We equip a survey firm that inspects crawl spaces, lofts and culverts its staff cannot safely enter. We need a tracked inspection rover with a camera that can look around.

1. Quantity: 60 a year.
2. Size: at most 420 mm wide and 500 mm long. Nothing rigid may stand above 270 mm, with the camera in any position. Parts that bend may reach 310 mm.
3. Mass: at most 9 kg ready to run, so that one person can pass it through a hatch.
4. Rubble and standing water 35 mm deep must pass under the body between the tracks. Splashes from below must stay out of the body.
5. The tracks must keep running when a joist edge or stone presses anywhere along their length.
6. It must reach 0.4 m/s on the level and turn on the spot. It must also climb a 30 degree slope of dry concrete with 2.3 kg of the customer's instruments on top, behind the camera.
7. It carries the customer's action camera, 59 x 41 x 21 mm, in its waterproof case with the usual finger mount, 0.15 kg in all. The camera must look 90 degrees to each side, 20 degrees down and 75 degrees up.
8. It needs light for driving and light that follows the camera.
9. The operator drives by live picture from outside, with no trailing cable. The tracks must stop if the control signal is lost.
10. It must run for 1.5 hours on a charge. Charging is from the customer's 19 V, 2 A supplies with 5.5 x 2.5 mm barrel plugs, without opening the machine.
11. A worn track must be replaceable on site with hand tools, leaving the drive motors in place.
12. The maker is a sheet-metal and machining workshop. There is no budget for moulds or dies, and assembly is by hand.

# The design

**What the slope and the turn demand**

The mass budget is 6.6 kg. The finished rover may reach 7.5 kg, so I use that for loads. With 2.3 kg on top, the weight is 9.8 x 9.81 = 96 N.

A 30 degree slope takes 48 N, and I allow 10 N for rolling losses. That is 29 N a track. At the belt's pitch radius of 76.8 mm it needs 2.2 N m.

Turning on the spot at a friction of 0.8 needs 0.8 x 96 x 0.292 / 4 = 5.6 N m. Over track centres 295 mm apart, that is 19 N a track. Turning while climbing is the worst case: about 46 N, or 3.5 N m. A 36 mm planetary gearmotor, rated at 3 N m and limited to 4.5, covers the first two continuously and the third in short bursts.

**Wheel height and hull width**

The two motors lie in line with the drive wheels, back to back across the nose. Each reaches to 25.5 mm from the middle, which leaves 51 mm for wires and sets the hull at 254 mm wide. Offset motors could narrow the hull, but each would need another chain or gear stage.

The wheels have 38 teeth of 12.7 mm pitch, so the axle stands 79.8 mm up. The hull floor lies at 44 mm, with an equipment tray above it, and the motors clear the tray by 3.8 mm. A 28-tooth wheel would put the axle at 59.6 mm and the motor's underside at 41.6 mm, through the floor.

A wheelbase of 292 mm nearly equals the track spacing. Stretching it to the length limit would raise the turning force by a sixth.

**A track without a mould**

A moulded track needs tooling. Chain with rubber pads adds weight and many joints that rust. I buy a double-sided H timing belt, 41 mm wide with 84 teeth on each face; its outer teeth are the cleats. A 7 mm rib inside runs in the 8 mm gap between two wheel discs, so the belt cannot walk off sideways.

The discs are HDPE, milled from plate, about a third of aluminium's density. A dowel through each pair keeps their grooves in line.

**Keeping belt pull off the gearbox**

I set the belt at about 200 N a strand, so each wheel is pulled with 400 N. On the gearbox shaft, 19.5 mm from its mounting face, that would be 7.8 N m of bending. The wheel hub therefore runs in its own two 6801 bearings, 21 mm apart with the belt centred between them. Each takes about 230 N at full drive.

The motor shaft floats in a D-shaped bore with 0.1 mm play and passes torque only. At 4.5 N m, half the 5.3 mm flat over 11.5 mm sees a peak pressure near 170 MPa. The hub is 7075 for that reason.

One bearing sits in a flange on the inner plate, the other in a housing on the outer plate. Two locating posts a side enter reamed holes in both plates and bring the seats onto one axis.

**Idlers that adjust**

Each idler turns on bronze bushes and a stainless axle. The axle moves 2.5 mm forward to slacken the belt and 7.5 mm rearward to tighten it. An M4 screw in a block at each end pushes it, and lock nuts hold it.

**Stones between the wheels**

Two road rollers, 84 mm apart, carry the lower belt. With rollers alone, 48 N midway would push the belt up 48 x 84 / (4 x 200) = 5 mm. The side plates' lower edges are only 4.3 mm away. HDPE skids, 224 mm long and level with the rollers, carry the belt between and beyond them, and it slides on their soles. About 40 mm beside each wheel stays unsupported. There the same load gives 48 x 40 / (4 x 200) = 2.4 mm, or 2.9 mm with the idler fully rearward. Plates with fully round ends would stand 1.3 mm off and rub, so their lower edges are cut back 3 mm in one straight line.

**A hull closed by its track plates**

A welded tub with separate track frames would duplicate its side walls. Here one folded sheet of 2 mm 5052 forms nose, floor and tail, and the 3 mm inner track plates close its sides. Sealant fills the seams, a lip seal closes each drive shaft, and a foam gasket lies under the 3 mm lid. A washer on foam covers each idler slot inside the hull.

**The camera head**

Two standard servos turn the head, each rated at 0.33 N m with 1 N m at stall. The camera's 0.15 kg sits about 27 mm from the tilt axis and asks 0.04 N m. On a 30 degree slope the tilting part, about 0.27 kg at 65 mm, asks 0.09 N m of the pan servo.

Hanging the head on the servo output alone would leave all bending to its small bearings. Each hub therefore also runs in a 12.7 mm ball bearing, held by a milled frame. The pan axis stands 32 mm right of centre, which brings the side-mounted camera to 38 mm left of it. The head turns within the rover's overall length and width.

**Power, radio and leads**

The battery holds 11.1 V x 5.2 Ah = 58 Wh. At a mean 32 W that is 1.8 hours. Current passes a 15 A fuse and a main switch that cuts every drive. A charger module inside accepts 15 to 24 V from a capped tail socket.

Control comes by 2.4 GHz radio and the picture returns at 5.8 GHz. The operator has an 8-channel handset of the receiver's make and a 5.8 GHz screen, both bought and with their own batteries. Driving, pan, tilt and light take five channels. The head's three leads are tied to one bracket. Their slack for panning lies in flat bows on the lid, and they enter through two sealed grommets.

**Making sixty a year**

Hull, side plates, lid, tray and folded brackets are laser-cut 5052, so outlines cost no tooling. The side plates' flange bores, reamed holes and recesses follow on the mill. Hubs, posts and axles are turned. Discs and skids are milled in one set-up, so all their features face one way. Belt, motors, bearings, servos, radios and lamps are bought.

**Assembly and service**

The tail fittings and the tray go into the hull first, then the inner plates, motors and wheels. The slack belt slides on sideways before the outer discs and plates close the track. The head is built on the lid, which goes on last.

To change a belt, the outer plate, outer skid and outer discs come off and the motor stays. The inner idler nut lies inside the hull, so the lid's 16 screws must come out too. This keeps the axle held at both ends; the customer has yet to say whether it suits work on site.

**Check against the brief**

- Size: met. It is 379 mm wide over the axle ends (limit 420) and 452 mm long (500). The camera rises to about 242 mm (270) as it tilts, and the flexible antenna to 279 mm (310).
- Mass: 6.6 to 7.5 kg estimated; to be weighed.
- Clearance: met, 40 mm under the drain screw for the 35 mm asked.
- Splashes: hull to be tested. The head's servos are unsealed, so spray from above is a weak spot until they get a cover or sealed servos replace them.
- Joists and stones: met by calculation, as the belt gives 2.9 mm, or 3.3 mm where full drive slackens it to 171 N, of the 4.3 mm to the side plates; to be tested, with skid wear. The unsupported 40 mm beside each wheel is the weak spot.
- Speed: met by calculation at the battery's nominal 11.1 V, 330 degrees/s x 76.8 mm = 0.44 m/s. Below about 10 V, near the end of a charge, it falls under 0.4 m/s. This miss stays open: a faster gear ratio is needed, with its torque checked.
- Slope and turning: torque is sufficient by calculation; drag on the skids and grip to be tested.
- Top load: met. Its 23 N bends a 60 mm strip of lid between the rails to 15 MPa, where 5052-H32 yields near 190. A strip of lid about 60 x 200 mm is free behind the head and its cables. Four M4 threads in it, 140 x 36 mm apart, hold the instruments' base. Screws on nylon washers close them when nothing is carried. Each screw that holds the base takes one such washer under its head and another between base and lid, as water could otherwise creep under the base into the threads.
- Camera: its mount and case fit; the range is to be tested, and the servo order must call for the pan's 180 degrees. The controller sets the angles, as there are no end stops. At 20 degrees down the lamp's loom passes the pan frame by only about 2 mm, so it still needs a tie that holds it off.
- Light: fitted, with a strip on the nose and a lamp below the camera; brightness to be tested, first on the floor ahead, as the strip faces 45 degrees up.
- Radio link and stop on signal loss: to be tested. The controller is to stop both tracks when the receiver's data fail; its circuit and program aren't in the model yet.
- Run time: 1.8 hours calculated with a new pack, 1.5 at 83% of its capacity; to be tested.
- Charging: met, as the charger's 12.6 x 2 = 25 W is within the supply's 38 W. It takes at least 5.2 / 2 = 2.6 hours.
- Track change: met with hand tools, but with the lid off.
- Quantity and tooling: met; none of the made pieces needs a mould or die of its own. The belt's maker must confirm that its rib needs none either.

design.py (build123d, millimetres) builds the pieces and their assembly, and ends with product, the parts list, where each made piece names the folder of its shop programs. Its other words: bodies: what moves as one, the first standing still; joins: how the copies of a body hold; joints: a tree, each at 0 in the pose drawn; couples: gears, screws, belts and cables; rolls: how it runs on the floor; cables: drawn only; order: each copy with the way it comes from, and how far; show: about six seconds of the product at work; along: threaded on before the wire is fixed; yearly: how many are made in a year; spec: the ratings, loads, sizes and flows of such a product; drives: what moves each axis; tools: tool points with their payload; tolerances: datums, sizes and fits that matter, by piece. Part 1 of 3:

FILE: design.py
"""Tracked inspection rover with a pan-tilt camera. x: to the robot's left; y: rearward from the drive axle; z: up."""
import math
from functools import cache

from build123d import *


# ---- Screws and edges
M3, M4, M5, M8 = 3, 4, 5, 8
CLEAR = {M3: 3.4, M4: 4.5, M5: 5.5}
CORE = {M3: 2.5, M4: 3.3}  # tap drills
CLINCH = {M3: (4.2, 6.3, 1.5), M4: (5.4, 7.9, 2), M5: (6.4, 8.7, 2)}  # hole, body, height
LEAD_IN = 0.4
JOURNAL_PRESS, BUSH_PRESS, DOWEL_PRESS = 0.01, 0.03, 0.02  # interference on the diameter
RING_SLIP = 0.02  # play of the ball bearings' outer rings in their seats
PILOT_PLAY = 0.02  # of the spigots that put both bearings of a drive wheel on one axis
CUTTER_R = 1.7  # hollow corners of milled outlines
SHEET, BEND_R = 2, 2.5  # all folded pieces

# ---- Track belt: ISO 5296 H, teeth on both sides, staggered
PITCH, BELT_TEETH, WHEEL_TEETH, BELT_W = 12.7, 84, 38, 41
TOOTH_H, TOOTH_TIP, TOOTH_ROOT, BELT_WEB = 2.3, 4.4, 6.1, 1.4
RIB_W, RIB_H = 7, 5  # guide rib inside the belt
CLEAT_PHASE = 2.5  # degrees from the front of the wheel up to the first cleat
PITCH_R = WHEEL_TEETH * PITCH / (2 * math.pi)
WHEELBASE = (BELT_TEETH - WHEEL_TEETH) * PITCH / 2
WHEEL_R = PITCH_R - BELT_WEB / 2
AXLE_Z = PITCH_R + BELT_WEB / 2 + TOOTH_H
MID_Y = WHEELBASE / 2

# ---- Hull
HULL_W, HULL_H, HULL_Z, NOSE, FACET = 254, 79, 44, 39.5, 17.5
HULL_L, HULL_TOP = WHEELBASE + 2 * NOSE, HULL_Z + HULL_H  # the tail mirrors the nose
OPENING_L = WHEELBASE + 6  # between the two lips that carry the lid
SIDE_FLANGE_L, SIDE_FLANGE_H, RELIEF = 244, 22, 2
SIDE_SCREWS_Y, FLANGE_SCREW_Z = (-110, -37, 37, 110), 14  # from the hull's middle and floor
ROW_X = (-97.5, -32.5, 32.5, 97.5)  # lid and belly screws across the nose
BELLY = [(x, -15) for x in ROW_X] + [(x, y) for y in (140, 236) for x in (ROW_X[0], ROW_X[-1])]  # rear rows
DRAIN = (-70, -14)
BEAD = 2.5  # sealant in the corner between hull and inner plate
GUTTER_H, RELIEF_DAB = 3, 1.5  # it also fills the gutter beside each side flange, and plugs the bend reliefs
STRIP_LEDS, STRIP_PITCH, STRIP_W, STRIP_T, STRIP_X = 12, 17, 8, 0.4, 3
WIRE_HOLE_X, WIRE_HOLE_D, WIRE_BORE = 111, 5, 3
SWITCH_X, FUSE_X, CHARGE_X = 62, 22, -14  # in the tail
SWITCH_BODY, SWITCH_CUT, SWITCH_RIM, SWITCH_DEPTH, SWITCH_TILT, SWITCH_TABS = (28.2, 21.7), (28.7, 22), 2.2, 17, 8, (0, 10)
BUSH_THREAD, BUSH_FLATS, PANEL_PLAY, SMA_D, SMA_HOLE = 12, 11, 0.2, 6.35, 6.5  # M12 bushes of fuse holder and socket; RP-SMA bulkhead
FUSE_L, FUSE_TAG_L, JACK_L, JACK_TAG_L, JACK_TAG_PITCH, JACK_MOUTH, JACK_FLANGE, JACK_NUT_H = 38, 7, 14, 4.5, 4, 6.3, 13.8, 4.3
TETHER_T, TETHER_W, TETHER_L, CAP_TAB = 1, 4, 18, (9, 18)  # of the socket's cap

# ---- Lid
LID_W, LID_L, LID_T = HULL_W - 1, WHEELBASE + 39, 3
GASKET_T, GASKET_GAP, LID_STOP_D = 3, 2, 5  # free, and squeezed to the stops under the screws
LID_STOP_HOLE = LID_STOP_D - 0.5  # the foam grips the stops
LID_Z = HULL_TOP + GASKET_GAP
LID_TOP = LID_Z + LID_T
RAIL_W, RAIL_H, RAIL_GAP = 10, 8, 0.5  # flat bar under the lid's sides, with sealant at its ends
RAIL_L = OPENING_L - 2 * RAIL_GAP
RAIL_X, RAIL_SCREWS_Y = HULL_W / 2 - RAIL_W / 2, (-125, -55, 55, 125)
LID_END_SCREWS = [(x, way * (MID_Y + 11)) for way in (-1, 1) for x in ROW_X]  # from the lid's middle
LID_SIDE_SCREWS = [(way * RAIL_X, y) for way in (-1, 1) for y in RAIL_SCREWS_Y]
ANTENNA, ANTENNA_H = (-91, 280), 151
VIDEO_ANTENNA, VIDEO_ANTENNA_H = (-104, 205), 56  # upright, with its radiator above the tracks
INSTRUMENT_SCREWS, INSTRUMENT_WASHER = [(x, y) for x in (-70, 70) for y in (244, 280)], (4.3, 9, 0.8)  # threads for the customer's instruments, behind the head
GROMMETS, GROMMET_HOLE, GROMMET_BORE, GROMMET_LIP = [(34, 202), (52, 228)], 12, 8, 2  # outside the head's sweep
DAB_T, TIE_W, TIE_T, TIE_HEAD = 3, 2.5, 1, (5, 4.7, 3.6)  # sealant and cable tie under each grommet
SERVO_WIRE_D, SERVO_WIRE_PITCH, SERVO_WIRE_X, LAMP_WIRE_X, VIDEO_CABLE_D, STRIP_WIRE_D, STRIP_WIRE_PITCH = 1.6, 1.7, 1.6, -1.2, 4, 1.1, 1.4

# ---- Track frames
PLATE_R, PLATE_T, OUTER_T = 72.5, 3, 2.5
PLATE_CUT = 3  # off the lower edges: the belt gives up to 2.9 mm between the wheels and the skids
TRACK_X = HULL_W / 2 + BELT_W / 2
TRACK_GAP = BELT_W - 2 * PLATE_T  # between the two plates
POST_D, POST_THREAD, POST_DY = 10, 11, 42
POST_NECK_D, POST_SPIGOT_L, LOCATING_HOLE = 8, 2, 5.6  # necks carry the skids; spigots locate the outer plate on the inner one
ROLLER_D, ROLLER_W, ROLLER_STUB, ROLLER_PLAY, ROLLER_GROOVE = 42, 22, 16, 0.3, RIB_H - TOOTH_H
ROLLER_DZ = WHEEL_R - TOOTH_H - ROLLER_D / 2
ROLLERS = [(MID_Y - POST_DY, -ROLLER_DZ), (MID_Y + POST_DY, -ROLLER_DZ), (MID_Y, ROLLER_DZ)]  # from the drive axle
LOCATING_POSTS = [(MID_Y - POST_DY, 0), (MID_Y + POST_DY, 0)]
POSTS = ROLLERS + LOCATING_POSTS
SKID_L, SKID_H, SKID_SLOPE, SKID_WEB = 224, 36, 26, 5  # level with the road rollers, it keeps the belt off the plates' edges
SHOE_W, SHOE_H, SHOE_BREAK, SHOE_LEAD = 12, 4, 30, (6, 1.5)  # its sole, broken at each roller, with a lead-in at every end
SKID_PLAY, SKID_FLOAT, SKID_WINDOW = 0.1, 0.5, (56, 18)  # on the posts' necks: up and across, and lengthwise
POST_NECK_L = SKID_WEB + SKID_PLAY
ROLLER_L, RETURN_ROLLER_L = TRACK_GAP - 2 * (SKID_WEB + ROLLER_PLAY), TRACK_GAP - 2 * ROLLER_PLAY
BLOCK_FRONT, BLOCK_REAR, BLOCK_H, BLOCK_T = 24, 18, 27.5, 9.5  # tension block, from the idler axle
BLOCK_SCREWS, BLOCK_SINK, TENSION_SCREW_L = [(-19, -8.5), (-19, 8.5)], 9, 30
SLOT_W, TENSION_TRAVEL, SLOT_AT = 8.5, 10, 2.5  # the idler goes forward for the belt to slide on, and rearward to take it up
SLOT_COVER_D, SLOT_COVER_T = 30, 1.5  # penny washer that shuts the slot inside the hull
SLOT_SEAL_T, SLOT_SEAL_GAP = 1.5, 1  # foam washer under it, free and squeezed
SLOT_SHIM_D = 14  # DIN 988 shim in the foam's bore: the nut clamps through it, and it sets the squeeze

# ---- Wheels and their bearings
DISC_T, DISC_WEB, DISC_RECESS_D, DISC_BORE, DISC_PCD = 12, 5, 140, 40, 52
WINDOWS, WINDOW_D, WINDOW_PCD = 8, 32, 100
GROOVE_ROOT, GROOVE_MOUTH, GROOVE_H = 4.7, 6.6, 2.6
HUB_D, HUB_T, PILOT_D, PILOT_L, NECK_D = 60, 8, DISC_BORE - 0.1, 1.5, 14
DISC_HOLES_AT = 22.5  # from a groove: a disc turned over takes the hub's other four holes
DOWEL_D, DOWEL_L, DOWEL_HOLE, DOWEL_AT = 4, 16, 4.1, (DISC_PCD / 2, 0)  # in line with a groove: it keeps the two discs in phase
WHEEL_BEARING = JOURNAL_D, SEAT_D, SEAT_L = 12, 21, 5  # 6801
BEARING_SPAN, SHOULDER_D, END_PLAY = 21, 16, 0.4
SEAL_D, SEAL_L, SEAL_AT = 18, 3, 0.7
FLANGE_D, FLANGE_T, FLANGE_BOSS_D, FLANGE_PCD, FLANGE_HOLE, SPIGOT_L = 56, 3, 36, 48, 41, 2
FLANGE_L = (TRACK_GAP - BEARING_SPAN + SEAT_L) / 2
HOUSING_D, HOUSING_PCD, HOUSING_SINK = 35, 27, 1  # it is piloted in a recess of the outer plate
HOUSING_L = FLANGE_L + HOUSING_SINK
BUSH_BORE, BUSH_D, BUSH_L, BUSH_FLANGE_D, BUSH_FLANGE_T = 12, 18, 12, 24, 3  # ISO 2795: r7 outside, for an H7 seat and an f7 shaft
THRUST_T, SLEEVE_D, AXLE_PLAY = 1.6, 26, 0.03
AXLE_BODY_L, AXLE_END_L, AXLE_THREAD_L = TRACK_GAP - 2 * THRUST_T, 26, 14.5
AXLE_KEY, AXLE_KEY_PLAY, AXLE_KEY_L, CHIP_ROOM = 4, 0.05, 4, 2  # a hex key holds the axle while its nuts are turned; blind broached sockets are drilled deeper
SLEEVE_L = AXLE_BODY_L - 2 * BUSH_FLANGE_T - END_PLAY

# ---- Planetary gearmotor 36 mm
MOTOR_D, GEARBOX_L, CAN_L, MOTOR_PCD, MOTOR_THREAD = 36, 39.5, 57, 28, 7
MOTOR_BOSS_D, MOTOR_BOSS_L, SHAFT_D, SHAFT_L, SHAFT_FLAT, FLAT_L = 22, 2.5, 8, 20, 7, 15
TERMINAL_R, TERMINAL_L = 12, 6
SHAFT_PLAY, SHAFT_RELIEF_D, SHAFT_RELIEF_L = 0.1, 8.3, 5.5  # the shaft floats in the hub's D-shaped bore, and passes torque only

# ---- Tray and what it carries
TRAY_LIFT, TRAY_W, TRAY_FRONT, TRAY_REAR = 10, 210, -22, 243
TRAY_Z = HULL_Z + SHEET + TRAY_LIFT
TRAY_TOP = TRAY_Z + SHEET
TRAY_WINDOWS = [(0, 19, 186, 50), (0, 86, 92, 58), (81, 90, 30, 76), (-81, 63, 30, 22), (0, 141, 160, 22)]  # x, y, width, length
BOARD_W, BOARD_L, BOARD_T, BOARD_Y, BOARD_LIFT = 116, 80, 1.6, 86, 8
BOARD_HOLES = [(x, y) for x in (-53, 0, 53) for y in (-35, 35)]
BOARD_Z = TRAY_TOP + BOARD_LIFT
SOCKETS = {"battery": (22, 32), "right motor": (14, -32), "left motor": (39, -32), "pan servo": (-50, -18), "tilt servo": (-50, -6),
           "receiver": (-50, 10), "strip": (-41, -33), "lamp": (-30, -33), "video": (-18, 34)}  # keyed plugs, from the board's middle
BATTERY, BATTERY_Y = (112, 70, 20), 192
PAD_T, PAD_GAP, SIDE_PAD = 3, 2, (14, 8)  # foam on all six sides of the pack, free and squeezed
BATTERY_MID = PAD_GAP + BATTERY[2] / 2  # above the tray
BATTERY_PLUG, BATTERY_PLUG_AT, PLUG_PITCH = (20, 10.2, 5.2), (-10, 250, TRAY_TOP + BATTERY_MID), 5  # a mated XT30 pair
STRAP_W, STRAP_FOOT = 30, 18
STRAP_LEG_X = BATTERY[0] / 2 + PAD_GAP + SHEET
STRAP_TOP, STRAP_TAB_W, STRAP_TAB_H, STRAP_TAB_Y = 2 * BATTERY_MID + SHEET, 16, 19, BATTERY[1] / 2 + PAD_GAP + SHEET
STRAP_HOLES = [(way * (STRAP_LEG_X + 12), 0) for way in (-1, 1)]
RECEIVER, RECEIVER_AT = (22, 35, 12), (-84, 100)
TRANSMITTER, TRANSMITTER_AT = (22, 36, 9), (-91, 196)
CHARGER, CHARGER_AT = (22, 44, 12), (91, 192)

# ---- Standard servo, from the underside of its ears
SERVO_L, SERVO_W, SERVO_UP, SERVO_DOWN, SERVO_NOSE = 40.4, 20, 10, 26.7, 10.1
EARS_L, EAR_T, EAR_PITCH, EAR_HOLE = 54.5, 2.5, (10, 49.5), 4.4
COLLAR_TOP, SPLINE_TOP, SPLINE_D, SPLINE_ROOT, SPLINE_TEETH = 11.6, 15.4, 5.9, 5.3, 25
SERVO_MID, LEAD_Z, LEAD_BOSS = SERVO_L / 2 - SERVO_NOSE, -21.5, 2
SERVO_SEAMS = (-24.6, -4)
EAR_SCREWS = [(i * EAR_PITCH[0] / 2, SERVO_MID + j * EAR_PITCH[1] / 2) for j in (-1, 1) for i in (-1, 1)]

# ---- Servo frames, the same for pan and tilt
LUG_PITCH, LUG, LUG_H, SIDE_H, SIDE_T = 27, 6, 4, 26, 4
FRAME_W = LUG_PITCH + LUG
LUGS = [(i * LUG_PITCH / 2, j * LUG_PITCH / 2) for i in (-1, 1) for j in (-1, 1)]
RING_D, PATTERN_D, PATTERN_BORE, PATTERN_HOLE = 25, 19.6, 12.7, 2.5
HEAD_BEARING = HEAD_SHAFT_D, HEAD_SEAT_D, HEAD_SEAT_L = 12.7, 19.05, 3.97  # R1212
TOP_LUG_T, TOP_T, TOP_BORE, SERVO_PLATE_T = 3, 5, 17, 4
SHAFT_FOOT, SOCKET_MOUTH, SPLINE_PLAY, HEAD_HUB_T, SPACER_T = 12.2, 6.2, 0.02, 5, 3
SOCKET_RELIEF_D, SOCKET_RELIEF_L = 6.1, 0.8  # undercut for the broach's chips, at the floor that the spline's end bears on
CENTRE_SCREW_L, CENTRE_SINK_D, CENTRE_SINK = 25, 6.5, 5.5  # a central screw holds the hub on the servo's spline
HEAD_HUB_Z = SIDE_H + TOP_T + 1
HEAD_FLOAT = 0.3  # the bearing stands clear of its seat's floor, and is bonded where the central screw has set it
HEAD_SHOULDER_D, HEAD_SHOULDER_Z = 14.6, SIDE_H + TOP_T + HEAD_FLOAT
HEAD_FACE = HEAD_HUB_Z + HEAD_HUB_T + SPACER_T  # where the next link is screwed on
PAN_X, PAN_Y, PAN_POSE = -32, 57, -7
TILT_Z = LID_TOP + HEAD_FACE + FRAME_W / 2

# ---- Camera and lamp, from where the pan and tilt axes cross
BRACKET_L, BRACKET_H, BRACKET_W, BRACKET_T, BRACKET_TOP = 65, 55, 25, 5, 17
BRACKET_X = HEAD_FACE - SIDE_H / 2
FOOT_Z = BRACKET_TOP - BRACKET_H + BRACKET_T  # top of the bracket's foot
TIE_HOLE = (-7, 13.5)
CAMERA, CAMERA_X, CAMERA_Y, CAMERA_Z = (59, 21, 41), 70, -16, 26  # y: its front face
CASE, CASE_WALL = (66, 30, 48), 3
LENS, DISPLAY, MODE_BUTTON = (13.3, 7), (-16.8, 7.8), (-17, -10)  # across and up from the camera's middle
PORT, PORT_L = (34, 32), 13
MOUNT_Y, MOUNT_D, MOUNT_H, TRIPOD_D, TRIPOD_PITCH, TRIPOD_HOLE = -1, 28, 10, 6.35, 1.27, 6.6  # 1/4-20 UNC, ISO 1222
HINGE_Y, HINGE_Z, FINGER_T, FINGER_PITCH, FINGER_R = -7, -7, 3, 6, 7.5  # action camera finger mount
MOUNT_BOSS_L, MOUNT_NUT_X, THUMBSCREW_L = 6, -FINGER_PITCH - FINGER_T / 2 - 1, 22
LAMP_PLATE_W, LAMP_PLATE_H, LAMP_Y = 39, 21, -22
LAMP_PLATE_SCREWS = [(way * 15.5, MOUNT_Y - way * 8) for way in (-1, 1)]  # x: from the camera's middle
SPARE_HOLES, SPARE_HOLE_D = [(way * 14, 8) for way in (-1, 1)], 3  # in the lamp bracket's upright
LAMP, LAMP_X, LAMP_Z, LAMP_PITCH, LAMP_SCREW = (68, 6, 14), 65.5, -18, 25.5, (76, -24.5)
LAMP_SPIGOT_TURN, LAMP_SPIGOT_D, LAMP_SPIGOT_L = 30, 6.2, 7  # the lamp's cable leaves forward, to pass the pan frame when the camera looks down

# ---- Looms and leads of the head, from where the pan and tilt axes cross
LOOM_D, LOOM_ROOT, LOOM_BORE, LOOM_PITCH = 9.5, 7.8, 6.4, 2.7
LAMP_PLUG, LAMP_CABLE_D = (7.5, 5.7, 8), 3.2
HANGER_Y, HANGER_END, HANGER_H, HANGER_LEG = 52, 14, 16, 12.5  # the loom bracket: middle of its plate, its free end, and its leg on the servo plate
HANGER_SCREWS, HANGER_TIES_X, TIE_SLOT = [(43.5, way * 4) for way in (-1, 1)], (0, 9), (3.5, 2)
DROP_Y, DROP_Z, CROSS_Y, CROSS_Z = HANGER_Y - (SHEET + LOOM_D) / 2, -40.5, HANGER_Y + (SHEET + LOOM_D) / 2, -25.5  # where the looms are tied to it
VIDEO_X, VIDEO_Y, VIDEO_Z = 5, HANGER_Y + (SHEET + VIDEO_CABLE_D) / 2, -4  # and the video cable
# the looms end where the leads flex from link to link
LAMP_LOOM = [(29.3, -26.3, LAMP_Z), (18, -32.8, LAMP_Z), (4, -39, -18.5), (-12, -40.5, -19), (-30, -38, -20.5), (-48, -32, -21.4), (-62, -23, -22), (-68, -14, -22)]
DROP_LOOM = [(-52, 49, 7.5), (-40, 47, -6), (-25, DROP_Y, -24.5), (-13, DROP_Y, -37), *[(x, DROP_Y, DROP_Z) for x in (-2, 5, HANGER_END)]]
CROSS_LOOM = [(-61, 35, 6), (-62, 38, -5), (-62, 42, -16), (-58, 49, -25.5), (-50, 55, -29.5), (-35, 58, -29), (-20, 58, -27), *[(x, CROSS_Y, CROSS_Z) for x in (-2, 5, HANGER_END)]]
LAMP_LEAD = [(-75, 2, -23), (-74, 16, -24.5), (-65, 26, -24.5), (-55.5, 32.5, -23), (-49.5, 41.5, -21.5), (-44, 52.5, -22), (-35, 58, -22.6), (-24, 59.5, -19.5), (-20, 67, -8), (-33, 74, 2),
             (-49, 74, 9), (-58, 66, 14), (-58.5, 56, 13.5)]
VIDEO_LOOP = [(108, 22, 16), (100, 45, 13), (78, 62, 11), (50, 66, 12), (26, 62, 16), (10, 56.5, 11)]  # slack for the tilt, outside the camera's swing

# ---- On the lid: the slack for the pan lies flat, below all that the head sweeps
BOW_AT, LAMP_BOW_R, SERVO_BOW_R, VIDEO_BOW_R = (-28, 168), 38, 31, 20  # three bows, one inside the other
CLIP_T, CLIP_W, CLIP_SCREW, CLIP_END = 1.2, 10, 13, 18  # P-clip; from the loom's axis
CLIP_AT, CLIP_TURN = (27, 154, LID_TOP + CLIP_T + LOOM_D / 2), -40
CLIP_HOLE = (CLIP_AT[0] - CLIP_SCREW * math.sin(math.radians(CLIP_TURN)), CLIP_AT[1] + CLIP_SCREW * math.cos(math.radians(CLIP_TURN)))
VIDEO_LOOM = [(22, 158.2, CLIP_AT[2]), CLIP_AT, (32, 149.8, CLIP_AT[2]), (41, 143, 135), (53, 137, 140), (66, 131, 147), (79, 133, 152), (88, 147, 152), (89, 170, 144), (82, 190, 138),
              (72, 205, 140), (63, 215, 145.5), (55, 224, 142), (*GROMMETS[1], LID_TOP + 1), (*GROMMETS[1], LID_Z - GROMMET_LIP)]

UP = (Align.CENTER, Align.CENTER, Align.MIN)
DOWN = (Align.CENTER, Align.CENTER, Align.MAX)


# ================================================================ sketches that several pieces use
def corners(sketch, hollow):
    """The hollow, or else the proud, corners of a sketch."""
    face, found = sketch.faces()[0], []
    for vertex in face.vertices():
        around = [Vector(vertex) + Vector(0.05, 0).rotate(Axis.Z, 7 + 15 * k) for k in range(24)]
        filled = sum(face.is_inside(p) for p in around)
        if filled > 13 if hollow else filled < 11:
            found.append(vertex)
    return found


def turned(*points, lead_in=LEAD_IN):
    """Half section through (radius, height) points, with a lead-in on every proud edge."""
    with BuildSketch(Plane.XZ) as section:
        Polygon(*points, align=None)
        if lead_in:
            chamfer([v for v in corners(section.sketch_local, hollow=False) if v.X > 0.01], lead_in)
    return section.sketch


def folded(plane, *points):
    """Section of sheet whose middle runs through the points."""
    with BuildSketch(plane) as section:
        with BuildLine():
            FilletPolyline(*points, radius=BEND_R + SHEET / 2)
        trace(line_width=SHEET)
    return section.sketch


def on_circle(diameter, count, start=0):
    return [(diameter / 2 * math.cos(a), diameter / 2 * math.sin(a)) for a in (math.radians(start + 360 * k / count) for k in range(count))]


def drill_point(diameter):
    return diameter / 2 / math.tan(math.radians(59))


def spline_outline(play=0.0):
    """The 25-tooth servo spline."""
    tips, roots = on_circle(SPLINE_D + play, SPLINE_TEETH), on_circle(SPLINE_ROOT + play, SPLINE_TEETH, 180 / SPLINE_TEETH)
    return [p for pair in zip(tips, roots) for p in pair]


def servo_section():
    with BuildSketch() as section:
        with Locations((0, SERVO_MID)):
            RectangleRounded(SERVO_W, SERVO_L, 1.2)
    return section.sketch


def servo_window():
    """Cut-out for a standard servo, with the notch that its lead passes."""
    with BuildSketch() as window:
        with Locations((0, SERVO_MID)):
            RectangleRounded(SERVO_W + 1, SERVO_L + 1, CUTTER_R)
        with Locations((0, -SERVO_NOSE)):
            RectangleRounded(5, 2 * LEAD_BOSS + 1, CUTTER_R)
    return window.sketch


def bush_section(play=0.0):
    """An M12 panel bush, whose two flats keep it from turning."""
    with BuildSketch() as section:
        Circle((BUSH_THREAD + play) / 2)
        Rectangle(2 * BUSH_THREAD, BUSH_FLATS + play, mode=Mode.INTERSECT)
    return section.sketch


def hull_line(inset):
    """Corners of the hull's section from the nose's lip round the floor to the tail's, inset from the outside."""
    cut = FACET + inset * math.tan(math.radians(22.5))
    half = [(OPENING_L / 2, HULL_H - inset), (HULL_L / 2 - cut, HULL_H - inset), (HULL_L / 2 - inset, HULL_H - cut), (HULL_L / 2 - inset, cut), (HULL_L / 2 - cut, inset)]
    return [(-y, z) for y, z in half] + half[::-1]


UPPER_FACET = Plane((0, (FACET - HULL_L) / 2, HULL_H - FACET / 2), (1, 0, 0), (0, -1, 1))  # in the hull's coordinates
TAIL_FACE = Plane((0, HULL_L / 2, HULL_H / 2), (1, 0, 0), (0, 1, 0))


# ================================================================ hull
def make_hull():
    """Origin: the middle of the floor's underside."""
    edge, bend = HULL_W / 2, BEND_R + SHEET
    with BuildPart() as hull:
        extrude(folded(Plane.YZ, *hull_line(SHEET / 2)), amount=edge, both=True)
        with BuildSketch():  # room for the side flanges, and their reliefs
            with GridLocations(HULL_W, 0, 2, 1):
                Rectangle(2 * bend, SIDE_FLANGE_L)
                with GridLocations(0, SIDE_FLANGE_L + RELIEF, 1, 2):
                    SlotCenterToCenter(2 * bend + RELIEF, RELIEF)
        extrude(amount=SHEET, mode=Mode.SUBTRACT)
        wall = edge - SHEET / 2
        extrude(folded(Plane.XZ, (-wall, SIDE_FLANGE_H), (-wall, SHEET / 2), (wall, SHEET / 2), (wall, SIDE_FLANGE_H)), amount=SIDE_FLANGE_L / 2, both=True)
        with BuildSketch(Plane.YZ):
            with Locations(*[(y, FLANGE_SCREW_Z) for y in SIDE_SCREWS_Y]):
                Circle(CLINCH[M4][0] / 2)
        extrude(amount=edge, both=True, mode=Mode.SUBTRACT)
        with BuildSketch(Plane.XY.offset(HULL_H)):
            with Locations(*LID_END_SCREWS):
                Circle(CLINCH[M3][0] / 2)
        with BuildSketch(Plane.XY.offset(SHEET)):
            with Locations(*[(x, y - MID_Y) for x, y in BELLY]):
                Circle(CLEAR[M4] / 2)
            with Locations((DRAIN[0], DRAIN[1] - MID_Y)):
                Circle(CLINCH[M5][0] / 2)
        with BuildSketch(UPPER_FACET):
            with Locations((WIRE_HOLE_X, 0)):
                Circle(WIRE_HOLE_D / 2)
        with BuildSketch(TAIL_FACE):
            with Locations((SWITCH_X, 0)):
                Rectangle(*SWITCH_CUT)
            with Locations((FUSE_X, 0), (CHARGE_X, 0)):
                add(bush_section(PANEL_PLAY))
        extrude(amount=-SHEET, mode=Mode.SUBTRACT)
    return hull.part


def make_seam_seal():
    """Origin: as the hull's, on the inner plate's face; the bead lies at -x, and runs from one end of the lid round the belly to the other."""
    bend = BEND_R + SHEET
    reliefs = [(-bend - RELIEF / 2, way * (SIDE_FLANGE_L + RELIEF) / 2) for way in (-1, 1)]
    with BuildPart() as seal:
        with BuildLine(Plane.YZ) as path:
            FilletPolyline((-LID_L / 2, HULL_H), *hull_line(0)[1:-1], (LID_L / 2, HULL_H), radius=bend)
        with BuildSketch(Plane.XZ):
            Circle(BEAD)
            Rectangle(BEAD, BEAD, align=Align.MAX, mode=Mode.INTERSECT)
        sweep(path=path.wire())
        with BuildSketch(Plane.XZ):  # the gutter between the side flange's bend and the plate
            Rectangle(BEAD, GUTTER_H, align=(Align.MAX, Align.MIN))
            with Locations((-bend, bend)):
                Circle(bend, mode=Mode.SUBTRACT)
        extrude(amount=SIDE_FLANGE_L / 2, both=True)
        for width, height in ((RELIEF, SHEET), (RELIEF + 2 * RELIEF_DAB, -RELIEF_DAB)):  # a plug in each relief, and a dab under it
            with BuildSketch():
                with Locations(*reliefs):
                    Circle(width / 2)
                    Rectangle(bend + RELIEF / 2, width, align=(Align.MIN, Align.CENTER))
            extrude(amount=height)
    return seal.part


def make_rail_end_seal():
    """Sealant between a rail's end and the hull's lip. Origin: the top of the rail's end, which faces +y."""
    with BuildPart() as seal:
        with BuildSketch(Plane.YZ):
            Polygon((0, 0), (RAIL_GAP, 0), (RAIL_GAP, -SHEET), (RAIL_GAP + BEAD, -SHEET), (0, -SHEET - RAIL_GAP - BEAD), align=None)
        extrude(amount=RAIL_W / 2, both=True)
    return seal.part


def make_lid_rail():
    """Origin: its middle; it runs along y."""
    with BuildPart() as rail:
        Box(RAIL_W, RAIL_L, RAIL_H)
        with Locations(*[(0, y) for y in RAIL_SCREWS_Y]):
            Hole(M3 / 2)
        with Locations(Plane.YZ), Locations(*[(y, 0) for y in SIDE_SCREWS_Y]):
            Hole(M4 / 2)
    return rail.part


def make_lid():
    """Origin: the middle of its underside."""
    pan = Pos(PAN_X, PAN_Y - MID_Y)
    with BuildPart() as lid:
        with BuildSketch():
            RectangleRounded(LID_W, LID_L, 1.5)
        extrude(amount=LID_T)
        with Locations(*LID_END_SCREWS, *LID_SIDE_SCREWS):
            Hole(CLEAR[M3] / 2)
        extrude(pan * servo_window(), amount=LID_T, mode=Mode.SUBTRACT)
        with BuildSketch():
            with GridLocations(LID_W, 0, 2, 1):  # notches that pass the upper post screws
                RectangleRounded(9, 10, 2)
        extrude(amount=LID_T, mode=Mode.SUBTRACT)
        with Locations(pan):
            with Locations(*LUGS):
                Hole(CLEAR[M3] / 2)
            with Locations(*EAR_SCREWS):
                Hole(M3 / 2)
        with Locations((0, -MID_Y)):
            with Locations(*GROMMETS):
                Hole(GROMMET_HOLE / 2)
            with Locations(ANTENNA, VIDEO_ANTENNA):
                Hole(SMA_HOLE / 2)
            with Locations(CLIP_HOLE, *INSTRUMENT_SCREWS):
                Hole(M4 / 2)
    return lid.part


def make_lid_gasket():
    """It reaches from plate to plate, and meets the seam seals at its corners."""
    with BuildPart() as gasket:
        with BuildSketch():
            Rectangle(HULL_W, LID_L)
            RectangleRounded(HULL_W - 2 * RAIL_W - 1, OPENING_L, 3, mode=Mode.SUBTRACT)
        extrude(amount=GASKET_T)
        with Locations(*LID_END_SCREWS, *LID_SIDE_SCREWS):
            Hole(LID_STOP_HOLE / 2)
    return gasket.part


def make_servo_seal():
    """Sealant between the pan servo and its window. Origin: as the servo's."""
    with BuildPart() as seal:
        extrude(servo_window(), amount=-LID_T)
        extrude(servo_section(), amount=-LID_T, mode=Mode.SUBTRACT)
    return seal.part


def make_lead_seal(diameter, *leads):
    """A dab of sealant on a grommet's inner face, round rows of leads: (y, diameter, length of the row)."""
    with BuildPart() as seal:
        Cylinder(diameter / 2, DAB_T, align=DOWN)
        fillet(seal.edges().group_by(Axis.Z)[0], 0.15 * diameter)
        with BuildSketch():
            for y, d, row in leads:
                with Locations((0, y)):
                    SlotCenterToCenter(row, d + 0.1) if row else Circle(d / 2 + 0.05)
        extrude(amount=-DAB_T, mode=Mode.SUBTRACT)
    return seal.part


def make_tray():
    """Origin: on its underside, below the middle of the drive axle."""
    with BuildPart() as tray:
        with BuildSketch():
            with Locations((0, (TRAY_FRONT + TRAY_REAR) / 2)):
                RectangleRounded(TRAY_W, TRAY_REAR - TRAY_FRONT, 6)
            for x, y, width, length in TRAY_WINDOWS:
                with Locations((x, y)):
                    RectangleRounded(width, length, 6, mode=Mode.SUBTRACT)
        extrude(amount=SHEET)
        with Locations(*BELLY):
            Hole(CLEAR[M4] / 2)
        with Locations(*[(x, y + BOARD_Y) for x, y in BOARD_HOLES], *[(x, y + BATTERY_Y) for x, y in STRAP_HOLES]):
            Hole(CLINCH[M3][0] / 2)
    return tray.part


def strap_line():
    top, leg = STRAP_TOP - SHEET / 2, STRAP_LEG_X - SHEET / 2
    half = [(STRAP_LEG_X + STRAP_FOOT, SHEET / 2), (leg, SHEET / 2), (leg, top)]
    return [(-x, z) for x, z in half] + half[::-1]


def strap_tab_line():
    top, tab = STRAP_TOP - SHEET / 2, STRAP_TAB_Y - SHEET / 2
    return [(-tab, STRAP_TOP - STRAP_TAB_H), (-tab, top), (tab, top), (tab, STRAP_TOP - STRAP_TAB_H)]


def make_battery_strap():
    """Origin: on the tray, under the battery's middle. Its legs hold the pack across, two tabs lengthwise."""
    with BuildPart() as strap:
        extrude(folded(Plane.XZ, *strap_line()), amount=STRAP_W / 2, both=True)
        extrude(folded(Plane.YZ, *strap_tab_line()), amount=STRAP_TAB_W / 2, both=True)
        with Locations(*STRAP_HOLES):
            Hole(CLEAR[M3] / 2)
    return strap.part


def foam_pad(length, width):
    with BuildPart() as pad:
        with BuildSketch():
            RectangleRounded(length, width, 2)
        extrude(amount=PAD_T)
    return pad.part


def make_battery_pad():
    return foam_pad(BATTERY[0] - 10, STRAP_W - 2)


def make_battery_mat():
    return foam_pad(BATTERY[0] - 10, BATTERY[1])


def make_battery_side_pad():
    return foam_pad(*SIDE_PAD)


def make_controller_board():
    with BuildPart() as board:
        with BuildSketch():
            Rectangle(BOARD_W, BOARD_L)
        extrude(amount=BOARD_T)
        with Locations(*BOARD_HOLES):
            Hole(1.6)
    return board.part


# ================================================================ track frames
def plate_outline():
    """What all four side plates share. Origin: the drive axle; x runs to the idler."""
    with BuildSketch() as outline:
        with Locations((MID_Y, 0)):
            SlotCenterToCenter(WHEELBASE, 2 * PLATE_R)
        with Locations((MID_Y, -PLATE_R)):  # a straight lower edge, clear of the belt
            Rectangle(WHEELBASE + PLATE_R, 2 * PLATE_CUT, mode=Mode.SUBTRACT)
        with Locations(*ROLLERS, *[(WHEELBASE + y, z) for y, z in BLOCK_SCREWS]):
            Circle(CLEAR[M4] / 2, mode=Mode.SUBTRACT)
        with Locations(*LOCATING_POSTS):
            Circle(LOCATING_HOLE / 2, mode=Mode.SUBTRACT)
        with Locations((WHEELBASE + SLOT_AT, 0)):
            SlotCenterToCenter(TENSION_TRAVEL, SLOT_W, mode=Mode.SUBTRACT)
    return outline.sketch


SIDE_SCREWS = [(MID_Y + y, z - AXLE_Z) for z in (HULL_Z + FLANGE_SCREW_Z, HULL_TOP - RAIL_H / 2) for y in SIDE_SCREWS_Y]


def make_inner_plate():
    with BuildPart() as plate:
        extrude(plate_outline(), amount=PLATE_T)
        Hole(FLANGE_HOLE / 2)
        with PolarLocations(FLANGE_PCD / 2, 4):
            Hole(M3 / 2)
        with Locations(*SIDE_SCREWS):
            Hole(CLEAR[M4] / 2)
    return plate.part


def outer_plate(recess_face):
    with BuildPart() as plate:
        extrude(plate_outline(), amount=OUTER_T)
        with Locations((0, 0, recess_face)):
            Cylinder((HOUSING_D + PILOT_PLAY) / 2, 2 * HOUSING_SINK, mode=Mode.SUBTRACT)
        with PolarLocations(HOUSING_PCD / 2, 4):
            Hole(CLEAR[M3] / 2)
    return plate.part


def make_outer_plate():
    """The right one: the recess for the bearing housing is in its upper face."""
    return outer_plate(OUTER_T)


def make_left_outer_plate():
    return outer_plate(0)


def stepped_post(shoulder, end_d, end_l):
    """A post with a step and an M4 thread at each end."""
    core, deep, end = CORE[M4] / 2, POST_THREAD + 3, shoulder + end_l
    side = [(POST_D / 2, shoulder), (end_d / 2, shoulder), (end_d / 2, end), (0, end)]
    hole = [(0, 0), (M4 / 2, 0), (M4 / 2, POST_THREAD), (core, POST_THREAD), (core, deep), (0, deep + drill_point(CORE[M4]))]
    with BuildPart() as post:
        revolve(turned(*[(r, -z) for r, z in side[::-1]], *side, lead_in=0.3), Axis.Z)
        for way in (-1, 1):
            revolve(turned(*[(r, way * (end - z)) for r, z in hole], lead_in=0), Axis.Z, mode=Mode.SUBTRACT)
    return post.part


def make_post():
    return stepped_post(TRACK_GAP / 2 - POST_NECK_L, POST_NECK_D, POST_NECK_L)


def make_locating_post():
    return stepped_post(TRACK_GAP / 2, LOCATING_HOLE - PILOT_PLAY, POST_SPIGOT_L)


def grooved_roller(length):
    half, bore, rim = length / 2, (POST_D + ROLLER_PLAY) / 2, ROLLER_D / 2
    side = [(rim, ROLLER_W / 2), (ROLLER_STUB / 2, ROLLER_W / 2), (ROLLER_STUB / 2, half), (bore, half)]
    with BuildPart() as roller:
        revolve(turned(*[(r, -z) for r, z in side[::-1]], *side), Axis.Z)
        with BuildSketch():  # groove for the belt's rib
            Circle(rim + 1)
            Circle(rim - ROLLER_GROOVE, mode=Mode.SUBTRACT)
        extrude(amount=HUB_T / 2, both=True, mode=Mode.SUBTRACT)
    return roller.part


def make_roller():
    return grooved_roller(ROLLER_L)


def make_return_roller():
    return grooved_roller(RETURN_ROLLER_L)


def skid_outline():
    """Origin: the middle of the sole. Its ends slope to pass under the wheels."""
    end, (lead_l, lead_h) = SKID_L / 2, SHOE_LEAD
    side = [(end - lead_l, 0), (end, lead_h), (end, SHOE_H), (end - (SKID_H - SHOE_H) / math.tan(math.radians(SKID_SLOPE)), SKID_H)]
    with BuildSketch() as outline:
        Polygon(*side, *[(-x, y) for x, y in side[::-1]], align=None)
        with Locations((0, ROLLER_D / 2)):
            with GridLocations(2 * POST_DY, 0, 2, 1):
                SlotCenterToCenter(SKID_FLOAT, POST_NECK_D + SKID_PLAY, mode=Mode.SUBTRACT)
            SlotOverall(*SKID_WINDOW, mode=Mode.SUBTRACT)
    return outline.sketch


def shoe_outline():
    (lead_l, lead_h), near, far = SHOE_LEAD, POST_DY - SHOE_BREAK / 2, POST_DY + SHOE_BREAK / 2
    with BuildSketch() as shoes:
        for start, end in ((-SKID_L / 2, -far), (-near, near), (far, SKID_L / 2)):
            Polygon((start + lead_l, 0), (end - lead_l, 0), (end, lead_h), (end, SHOE_H), (start, SHOE_H), (start, lead_h), align=None)
    return shoes.sketch


def make_track_skid():
    """Origin: the middle of its sole, on the face that lies on the plate."""
    with BuildPart() as skid:
        extrude(skid_outline(), amount=SKID_WEB)
        extrude(shoe_outline(), amount=SHOE_W)
    return skid.part


def make_tension_block():
    """Origin: on the idler axle, midway through the block; x runs rearward."""
    with BuildPart() as block:
        with BuildSketch():
            with Locations(((BLOCK_REAR - BLOCK_FRONT) / 2, 0)):
                RectangleRounded(BLOCK_FRONT + BLOCK_REAR, BLOCK_H, 1)
            with Locations((SLOT_AT, 0)):
                SlotCenterToCenter(TENSION_TRAVEL, SLOT_W, mode=Mode.SUBTRACT)
        extrude(amount=BLOCK_T / 2, both=True)
        with Locations(*BLOCK_SCREWS):
            Hole(M4 / 2)
        with Locations(Plane.ZY.offset(BLOCK_FRONT)):  # the adjusting screw
            CounterBoreHole(M4 / 2, CLEAR[M4] / 2, BLOCK_SINK, BLOCK_FRONT)
    return block.part


# ================================================================ wheels
def disc_outline():
    """38 grooves for an H belt."""
    root, taper = WHEEL_R - GROOVE_H, (GROOVE_MOUTH - GROOVE_ROOT) / 2
    with BuildSketch() as groove:
        Polygon((root, -GROOVE_ROOT / 2), (root + 2 * GROOVE_H, -GROOVE_MOUTH / 2 - taper), (root + 2 * GROOVE_H, GROOVE_MOUTH / 2 + taper), (root, GROOVE_ROOT / 2), align=None)
        fillet(groove.vertices().group_by(Axis.X)[0], 1.6)
    with BuildSketch() as outline:
        Circle(WHEEL_R)
        with PolarLocations(0, WHEEL_TEETH):
            add(groove.sketch, mode=Mode.SUBTRACT)
    return outline.sketch


def make_wheel_disc():
    """Origin: on the face that lies on the hub."""
    with BuildPart() as disc:
        extrude(disc_outline(), amount=DISC_T)
        with Locations((0, 0, DISC_T)):
            CounterBoreHole(DISC_BORE / 2, DISC_RECESS_D / 2, DISC_T - DISC_WEB)
        with PolarLocations(WINDOW_PCD / 2, WINDOWS):
            Hole(WINDOW_D / 2)
        with PolarLocations(DISC_PCD / 2, 4, DISC_HOLES_AT):
            Hole(CLEAR[M4] / 2)
        with Locations(DOWEL_AT):
            Hole(DOWEL_HOLE / 2)
    return disc.part


def hub_flange(neck):
    """Section of the flange and the two pilots that carry a wheel's discs."""
    half = [(neck / 2, HUB_T / 2 + PILOT_L), (PILOT_D / 2, HUB_T / 2 + PILOT_L), (PILOT_D / 2, HUB_T / 2), (HUB_D / 2, HUB_T / 2)]
    return [(r, -z) for r, z in half] + half[::-1]


HUB_INNER_END = -TRACK_GAP / 2 - SPIGOT_L + MOTOR_BOSS_L + 0.5
HUB_SHOULDER = (BEARING_SPAN - SEAT_L) / 2
HUB_OUTER_END = HUB_SHOULDER + SEAT_L + 1
HUB_FLOOR = -TRACK_GAP / 2 - SPIGOT_L + SHAFT_L + 0.5
HUB_CORE_X = (SHAFT_FLAT - SHAFT_D) / 2  # the drilled hole that the broach follows fills the D from flat to round


def shaft_socket():
    """The D-shaped bore for the gearmotor's shaft."""
    with BuildSketch() as socket:
        Circle((SHAFT_D + SHAFT_PLAY) / 2)
        with Locations((SHAFT_FLAT - SHAFT_D / 2 + SHAFT_PLAY / 2, 0)):
            Rectangle(SHAFT_D, SHAFT_D, align=(Align.MIN, Align.CENTER), mode=Mode.SUBTRACT)
    return socket.sketch


def drilled(diameter, start, end):
    """Half section of a blind drilled hole, with its point."""
    return turned((0, start), (diameter / 2, start), (diameter / 2, end), (0, end + math.copysign(drill_point(diameter), end - start)), lead_in=0)


def make_drive_hub():
    """Origin: the middle of its flange; the motor shaft enters from -z."""
    journal, neck, relief, step = (JOURNAL_D + JOURNAL_PRESS) / 2, NECK_D / 2, SHAFT_RELIEF_D / 2, HUB_INNER_END + SHAFT_RELIEF_L
    with BuildPart() as hub:
        revolve(turned((relief, step), (relief, HUB_INNER_END), (journal, HUB_INNER_END), (journal, -HUB_SHOULDER), (neck, -HUB_SHOULDER),
                       *hub_flange(NECK_D), (neck, HUB_SHOULDER), (journal, HUB_SHOULDER), (journal, HUB_OUTER_END), (0, HUB_OUTER_END), (0, step), lead_in=0.3), Axis.Z)
        revolve(Pos(HUB_CORE_X, 0) * drilled(SHAFT_FLAT, step, HUB_FLOOR + CHIP_ROOM), Axis((HUB_CORE_X, 0, 0), (0, 0, 1)), mode=Mode.SUBTRACT)
        extrude(Pos(0, 0, step) * shaft_socket(), amount=HUB_FLOOR - step, mode=Mode.SUBTRACT)
        with PolarLocations(DISC_PCD / 2, 8, DISC_HOLES_AT):
            Hole(M4 / 2)
        with Locations(DOWEL_AT):
            Hole((DOWEL_D - DOWEL_PRESS) / 2)
    return hub.part


def make_idler_hub():
    bore, sleeve, half = BUSH_D / 2, SLEEVE_D / 2, SLEEVE_L / 2
    with BuildPart() as hub:
        revolve(turned((bore, -half), (sleeve, -half), *hub_flange(SLEEVE_D), (sleeve, half), (bore, half)), Axis.Z)
        with PolarLocations(DISC_PCD / 2, 8, DISC_HOLES_AT):
            Hole(M4 / 2)
        with Locations(DOWEL_AT):
            Hole((DOWEL_D - DOWEL_PRESS) / 2)
    return hub.part


def make_idler_axle():
    body, half = (BUSH_BORE - AXLE_PLAY) / 2, AXLE_BODY_L / 2
    end = half + AXLE_END_L
    side = [(body, half), (M8 / 2, half), (M8 / 2, end), (0, end)]
    with BuildPart() as axle:
        revolve(turned(*[(r, -z) for r, z in side[::-1]], *side), Axis.Z)
        for way in (-1, 1):
            revolve(drilled(AXLE_KEY, way * end, way * (end - AXLE_KEY_L - CHIP_ROOM)), Axis.Z, mode=Mode.SUBTRACT)
            with BuildSketch(Plane.XY.offset(way * end)):
                RegularPolygon((AXLE_KEY + AXLE_KEY_PLAY) / 2, 6, major_radius=False)
            extrude(amount=-way * AXLE_KEY_L, mode=Mode.SUBTRACT)
    return axle.part


def make_motor_flange():
    """Origin: on the inner plate's outside. Its spigot fits the plate's bore, and carries the motor."""
    seal_end, seat = SEAL_AT + SEAL_L, FLANGE_L - SEAT_L
    spigot, boss, bore = (FLANGE_HOLE - PILOT_PLAY) / 2, MOTOR_BOSS_D / 2 + PILOT_PLAY, (SEAT_D + RING_SLIP) / 2
    with BuildPart() as flange:
        revolve(turned((boss, -SPIGOT_L), (spigot, -SPIGOT_L), (spigot, 0), (FLANGE_D / 2, 0), (FLANGE_D / 2, FLANGE_T), (FLANGE_BOSS_D / 2, FLANGE_T),
                       (FLANGE_BOSS_D / 2, FLANGE_L), (bore, FLANGE_L), (bore, seat), (SHOULDER_D / 2, seat), (SHOULDER_D / 2, seal_end),
                       (SEAL_D / 2, seal_end), (SEAL_D / 2, SEAL_AT), (boss, SEAL_AT), lead_in=0.3), Axis.Z)
        with PolarLocations(MOTOR_PCD / 2, 4, 45):
            Hole(CLEAR[M3] / 2)
        with PolarLocations(FLANGE_PCD / 2, 4):
            Hole(CLEAR[M3] / 2)
    return flange.part


def make_bearing_housing():
    """Origin: on the face that lies in the outer plate's recess."""
    seat, bore = HOUSING_L - SEAT_L - END_PLAY, (SEAT_D + RING_SLIP) / 2
    with BuildPart() as housing:
        revolve(turned((SHOULDER_D / 2, 0), (HOUSING_D / 2, 0), (HOUSING_D / 2, HOUSING_L), (bore, HOUSING_L), (bore, seat), (SHOULDER_D / 2, seat), lead_in=0.3), Axis.Z)
        with PolarLocations(HOUSING_PCD / 2, 4):
            Hole(M3 / 2)
    return housing.part


# ================================================================ servo frames and brackets
def side_outline():
    low, high, end = SIDE_H / 2 - LUG_H, SIDE_H / 2, FRAME_W / 2
    with BuildSketch() as outline:
        Polygon((4, low), (end, low), (end, high), (end - LUG - 1, high), align=None)
        mirror(about=Plane.YZ)
        mirror(about=Plane.XZ)
        Circle(RING_D / 2)
        fillet(corners(outline.sketch_local, hollow=True), CUTTER_R)
    return outline.sketch


def make_frame_side():
    """Origin: the middle of its outer face; x runs along the servo."""
    with BuildPart() as side:
        extrude(side_outline(), amount=SIDE_T)
        with GridLocations(LUG_PITCH, SIDE_H - LUG_H, 2, 2):
            Box(LUG, LUG_H, LUG, align=UP)
        Hole(PATTERN_BORE / 2)
        with PolarLocations(PATTERN_D / 2, 4, 45):
            Hole(CLEAR[M3] / 2)
        with PolarLocations(PATTERN_D / 2, 4):
            Hole(PATTERN_HOLE / 2)
        with Locations(*[Plane.XZ.offset(way * SIDE_H / 2) for way in (-1, 1)]), Locations((-LUG_PITCH / 2, LUG / 2), (LUG_PITCH / 2, LUG / 2)):
            Cylinder(M3 / 2, 2 * LUG_H + 4, mode=Mode.SUBTRACT)
    return side.part


def bearing_plate_outline():
    with BuildSketch() as outline:
        Circle(RING_D / 2)
        with Locations(*LUGS):
            Rectangle(LUG, LUG)
        for turn in (45, -45):
            Rectangle(LUG_PITCH * math.sqrt(2), LUG, rotation=turn)
        fillet(corners(outline.sketch_local, hollow=True), CUTTER_R)
    return outline.sketch

def make_bearing_plate():
    with BuildPart() as plate:
        extrude(bearing_plate_outline(), amount=TOP_LUG_T)
        Cylinder(RING_D / 2, TOP_T, align=UP)
        with Locations((0, 0, TOP_T)):
            CounterBoreHole(TOP_BORE / 2, (HEAD_SEAT_D + RING_SLIP) / 2, HEAD_SEAT_L)
        chamfer(plate.faces().sort_by(Axis.Z)[-1].inner_wires()[0].edges(), 0.3)
        with Locations(*LUGS):
            Hole(CLEAR[M3] / 2)
    return plate.part


def servo_plate_outline():
    half, ears, rear = FRAME_W / 2, EAR_SCREWS[-1][1], HANGER_SCREWS[0][0] + 4
    side = [(8.5, -half - 2), (10, -half), (half, -half), (half, half), (SERVO_W / 2 + 4, half + 4), (SERVO_W / 2 + 4, ears - 2), (8, ears + 4), (8, rear)]
    with BuildSketch() as outline:
        Polygon(*side, *[(-x, y) for x, y in side[::-1]], align=None)
        fillet([v for v in outline.vertices() if abs(v.Y + half) > 0.1], 2)
    return outline.sketch


def make_servo_plate():
    """Origin: on the tilt axis, in the face that the servo's ears lie on."""
    with BuildPart() as plate:
        extrude(servo_plate_outline(), amount=-SERVO_PLATE_T, dir=(0, 0, 1))
        extrude(servo_window(), amount=-SERVO_PLATE_T, mode=Mode.SUBTRACT)
        with Locations(*LUGS):
            Hole(CLEAR[M3] / 2)
        with Locations(*EAR_SCREWS, *[(z, y) for y, z in HANGER_SCREWS]):
            Hole(M3 / 2)
    return plate.part


HANGER_X = (SHEET - SIDE_H) / 2
HANGER_LINE = [(HANGER_X, HANGER_Y - HANGER_LEG), (HANGER_X, HANGER_Y), (HANGER_END, HANGER_Y)]


def hanger_plate():
    """The flat of the loom bracket that the ties pass through, seen from the front."""
    (width, height), left, foot = TIE_SLOT, HANGER_TIES_X[0] - 5, DROP_Z - LOOM_D / 2
    with BuildSketch() as plate:
        with Locations((left, foot)):
            Rectangle(HANGER_END - left, HANGER_H / 2 - foot, align=Align.MIN)
        fillet(plate.vertices().group_by(Axis.Y)[0], 2)
        with Locations(*[(x, (DROP_Z + CROSS_Z) / 2) for x in HANGER_TIES_X]):
            Rectangle(width, CROSS_Z - DROP_Z - LOOM_D, mode=Mode.SUBTRACT)
        with Locations(*[(x, CROSS_Z + (LOOM_D + height) / 2) for x in HANGER_TIES_X]):
            Rectangle(width, height, mode=Mode.SUBTRACT)
        with Locations((VIDEO_X, VIDEO_Z)), GridLocations(VIDEO_CABLE_D + height, 0, 2, 1):
            Rectangle(height, width, mode=Mode.SUBTRACT)
    return plate.sketch


def make_loom_bracket():
    """Origin: where the pan and tilt axes cross. It hangs on the servo plate's tail, and every lead of the head is tied to it."""
    with BuildPart() as bracket:
        extrude(folded(Plane.XY, *HANGER_LINE[:2], (HANGER_TIES_X[0], HANGER_Y)), amount=HANGER_H / 2, both=True)
        extrude(Plane.XZ.offset(-HANGER_Y) * hanger_plate(), amount=SHEET / 2, both=True)
        with BuildSketch(Plane.YZ.offset(HANGER_X)):
            with Locations(*HANGER_SCREWS):
                Circle(CLEAR[M3] / 2)
        extrude(amount=SHEET, both=True, mode=Mode.SUBTRACT)
    return bracket.part


HUB_TOP, HUB_PILOT_TOP = HEAD_HUB_Z + HEAD_HUB_T, HEAD_FACE + 2


def make_hub_shaft():
    """Origin: as the servo's. Its socket fits the 25-tooth servo spline, and the central screw draws the socket's floor onto the spline's end."""
    shaft, shoulder, pilot = (HEAD_SHAFT_D + JOURNAL_PRESS) / 2, HEAD_SHOULDER_D / 2, PATTERN_BORE / 2 - 0.05
    with BuildPart() as hub:
        revolve(turned((0, SHAFT_FOOT), (shaft, SHAFT_FOOT), (shaft, HEAD_SHOULDER_Z), (shoulder, HEAD_SHOULDER_Z), (shoulder, HEAD_HUB_Z),
                       (RING_D / 2, HEAD_HUB_Z), (RING_D / 2, HUB_TOP), (pilot, HUB_TOP), (pilot, HUB_PILOT_TOP), (0, HUB_PILOT_TOP)), Axis.Z)
        with BuildSketch(Plane.XY.offset(SHAFT_FOOT)):
            Polygon(*spline_outline(SPLINE_PLAY), align=None)
        extrude(amount=SPLINE_TOP - SHAFT_FOOT, mode=Mode.SUBTRACT)
        with Locations((0, 0, SPLINE_TOP)):
            Cylinder(SOCKET_RELIEF_D / 2, SOCKET_RELIEF_L, align=DOWN, mode=Mode.SUBTRACT)
        with Locations((0, 0, HUB_PILOT_TOP)):
            CounterBoreHole(CLEAR[M3] / 2, CENTRE_SINK_D / 2, CENTRE_SINK)
            Cone(0, CENTRE_SINK_D / 2 + LEAD_IN, CENTRE_SINK_D / 2 + LEAD_IN, align=DOWN, mode=Mode.SUBTRACT)
        with Locations((0, 0, SHAFT_FOOT)):  # lead-in
            Cone(SOCKET_MOUTH / 2, 0, SOCKET_MOUTH / 2, align=UP, mode=Mode.SUBTRACT)
        with PolarLocations(PATTERN_D / 2, 4, 45):
            Hole(M3 / 2)
    return hub.part


def make_hub_spacer():
    with BuildPart() as spacer:
        revolve(turned((PATTERN_BORE / 2, 0), (RING_D / 2, 0), (RING_D / 2, SPACER_T), (PATTERN_BORE / 2, SPACER_T), lead_in=0.3), Axis.Z)
        with PolarLocations(PATTERN_D / 2, 4, 45):
            Hole(CLEAR[M3] / 2)
    return spacer.part


def make_camera_bracket():
    """Origin: where the pan and tilt axes cross."""
    with BuildPart() as bracket:
        with BuildSketch(Plane.XZ):
            with Locations((BRACKET_X, FOOT_Z - BRACKET_T)):
                Rectangle(BRACKET_L, BRACKET_T, align=Align.MIN)
                Rectangle(BRACKET_T, BRACKET_H, align=Align.MIN)
        extrude(amount=BRACKET_W / 2, both=True)
        with Locations(Plane.YZ):
            Hole(PATTERN_BORE / 2)
            with PolarLocations(PATTERN_D / 2, 4, 45):
                Hole(CLEAR[M3] / 2)
            with Locations(TIE_HOLE):
                Hole(PATTERN_HOLE / 2)
        with Locations((CAMERA_X, 0)):
            with Locations((0, MOUNT_Y)):
                Hole(TRIPOD_HOLE / 2)
            with Locations(*LAMP_PLATE_SCREWS):
                Hole(M3 / 2)
    return bracket.part


def make_lamp_bracket():
    """Origin: on its underside, below the camera's middle and the tilt axis."""
    with BuildPart() as bracket:
        wall = LAMP_Y + SHEET / 2
        extrude(folded(Plane.YZ, (wall, LAMP_PLATE_H), (wall, SHEET / 2), (BRACKET_W / 2, SHEET / 2)), amount=LAMP_PLATE_W / 2, both=True)
        with Locations((0, MOUNT_Y)):
            Hole(TRIPOD_HOLE / 2)
        with Locations(*LAMP_PLATE_SCREWS):
            Hole(CLEAR[M3] / 2)
        with Locations(Plane.XZ):
            with Locations((LAMP_SCREW[0] - CAMERA_X, LAMP_SCREW[1] - FOOT_Z)):
                Hole(CLINCH[M3][0] / 2)
            with Locations(*SPARE_HOLES):
                Hole(SPARE_HOLE_D / 2)
    return bracket.part


# ================================================================ bought: track drive
def on_belt(run, out):
    """The point that lies a distance run along the belt from the front of the drive wheel, and out beyond the pitch line."""
    half = BELT_TEETH * PITCH / 2
    run = (run + math.pi * PITCH_R / 2) % (2 * half)
    turn = min(run % half / PITCH_R, math.pi)
    y, z = -(PITCH_R + out) * math.sin(turn) + run % half - turn * PITCH_R, -(PITCH_R + out) * math.cos(turn)
    return (y, z) if run < half else (WHEELBASE - y, -z)


def make_track_belt():
    """Origin: the drive axle, in the belt's middle; x runs to the idler."""
    def teeth(way, first):
        tooth = [(-TOOTH_ROOT / 2, 0), (-TOOTH_TIP / 2, TOOTH_H), (TOOTH_TIP / 2, TOOTH_H), (TOOTH_ROOT / 2, 0)]
        return [on_belt(first + k * PITCH + along, way * (BELT_WEB / 2 + high)) for k in range(BELT_TEETH) for along, high in tooth][::-1]

    cleat = math.radians(CLEAT_PHASE) * PITCH_R
    with BuildPart() as belt:
        with BuildSketch():
            Polygon(*teeth(1, cleat), align=None)
            Polygon(*teeth(-1, cleat + PITCH / 2), align=None, mode=Mode.SUBTRACT)
        extrude(amount=BELT_W / 2, both=True)
        with BuildSketch():
            with Locations((MID_Y, 0)):
                SlotCenterToCenter(WHEELBASE, 2 * PITCH_R)
                SlotCenterToCenter(WHEELBASE, 2 * (WHEEL_R - RIB_H), mode=Mode.SUBTRACT)
        extrude(amount=RIB_W / 2, both=True)
    return belt.part


def make_gearbox():
    with BuildPart() as box:
        Cylinder(MOTOR_D / 2, GEARBOX_L, align=DOWN)
        chamfer(box.edges().filter_by(GeomType.CIRCLE), LEAD_IN)
        Cylinder(MOTOR_BOSS_D / 2, MOTOR_BOSS_L, align=UP)
        with PolarLocations(MOTOR_PCD / 2, 4, 45):
            Hole(M3 / 2, MOTOR_THREAD)
        Hole(SHAFT_D / 2 + 0.1, MOTOR_THREAD)
    return box.part


def make_motor():
    with BuildPart() as motor:
        with Locations((0, 0, -GEARBOX_L)):
            Cylinder(MOTOR_D / 2 - 0.1, CAN_L, align=DOWN)
        fillet(motor.edges().group_by(Axis.Z)[0], 1)
        with Locations((0, 0, -GEARBOX_L - CAN_L)):
            Cylinder(5.5, 2, align=DOWN)  # rear bearing
            with GridLocations(2 * TERMINAL_R, 0, 2, 1):
                Box(0.5, 3.2, TERMINAL_L, align=DOWN)
    return motor.part


def make_motor_shaft():
    with BuildPart() as shaft:
        with Locations((0, 0, -MOTOR_THREAD)):
            Cylinder(SHAFT_D / 2, SHAFT_L + MOTOR_THREAD, align=UP)
        chamfer(shaft.edges().group_by(Axis.Z)[-1], LEAD_IN)
        with Locations((SHAFT_FLAT, 0, SHAFT_L)):
            Box(SHAFT_D, SHAFT_D, FLAT_L, align=DOWN, mode=Mode.SUBTRACT)
    return shaft.part


def make_ring(bore, outside, length, lead_in=0.0):
    """Washers, and the rings of bearings."""
    with BuildPart() as ring:
        revolve(turned((bore / 2, 0), (outside / 2, 0), (outside / 2, length), (bore / 2, length), lead_in=lead_in), Axis.Z)
    return ring.part


def make_inner_ring(bore, outside, length):
    return make_ring(bore, bore + 2.2, length, 0.2)


def make_outer_ring(bore, outside, length):
    return make_ring(bore + 2.3, outside, length, 0.2)


def make_shaft_seal():
    """As fitted: its lip is spread by the journal, and its rubber jacket squeezed by the seat."""
    lip, seat = JOURNAL_D / 2, SEAL_D / 2
    with BuildPart() as seal:
        revolve(turned((lip + 0.7, 0), (seat - 0.3, 0), (seat, 0.3), (seat, SEAL_L - 0.3), (seat - 0.3, SEAL_L), (seat - 0.9, SEAL_L), (seat - 0.9, 1),
                       (lip + 1.2, 1), (lip + 0.8, SEAL_L - 0.3), (lip, SEAL_L - 0.7), (lip, SEAL_L - 1.2), lead_in=0), Axis.Z)
    return seal.part
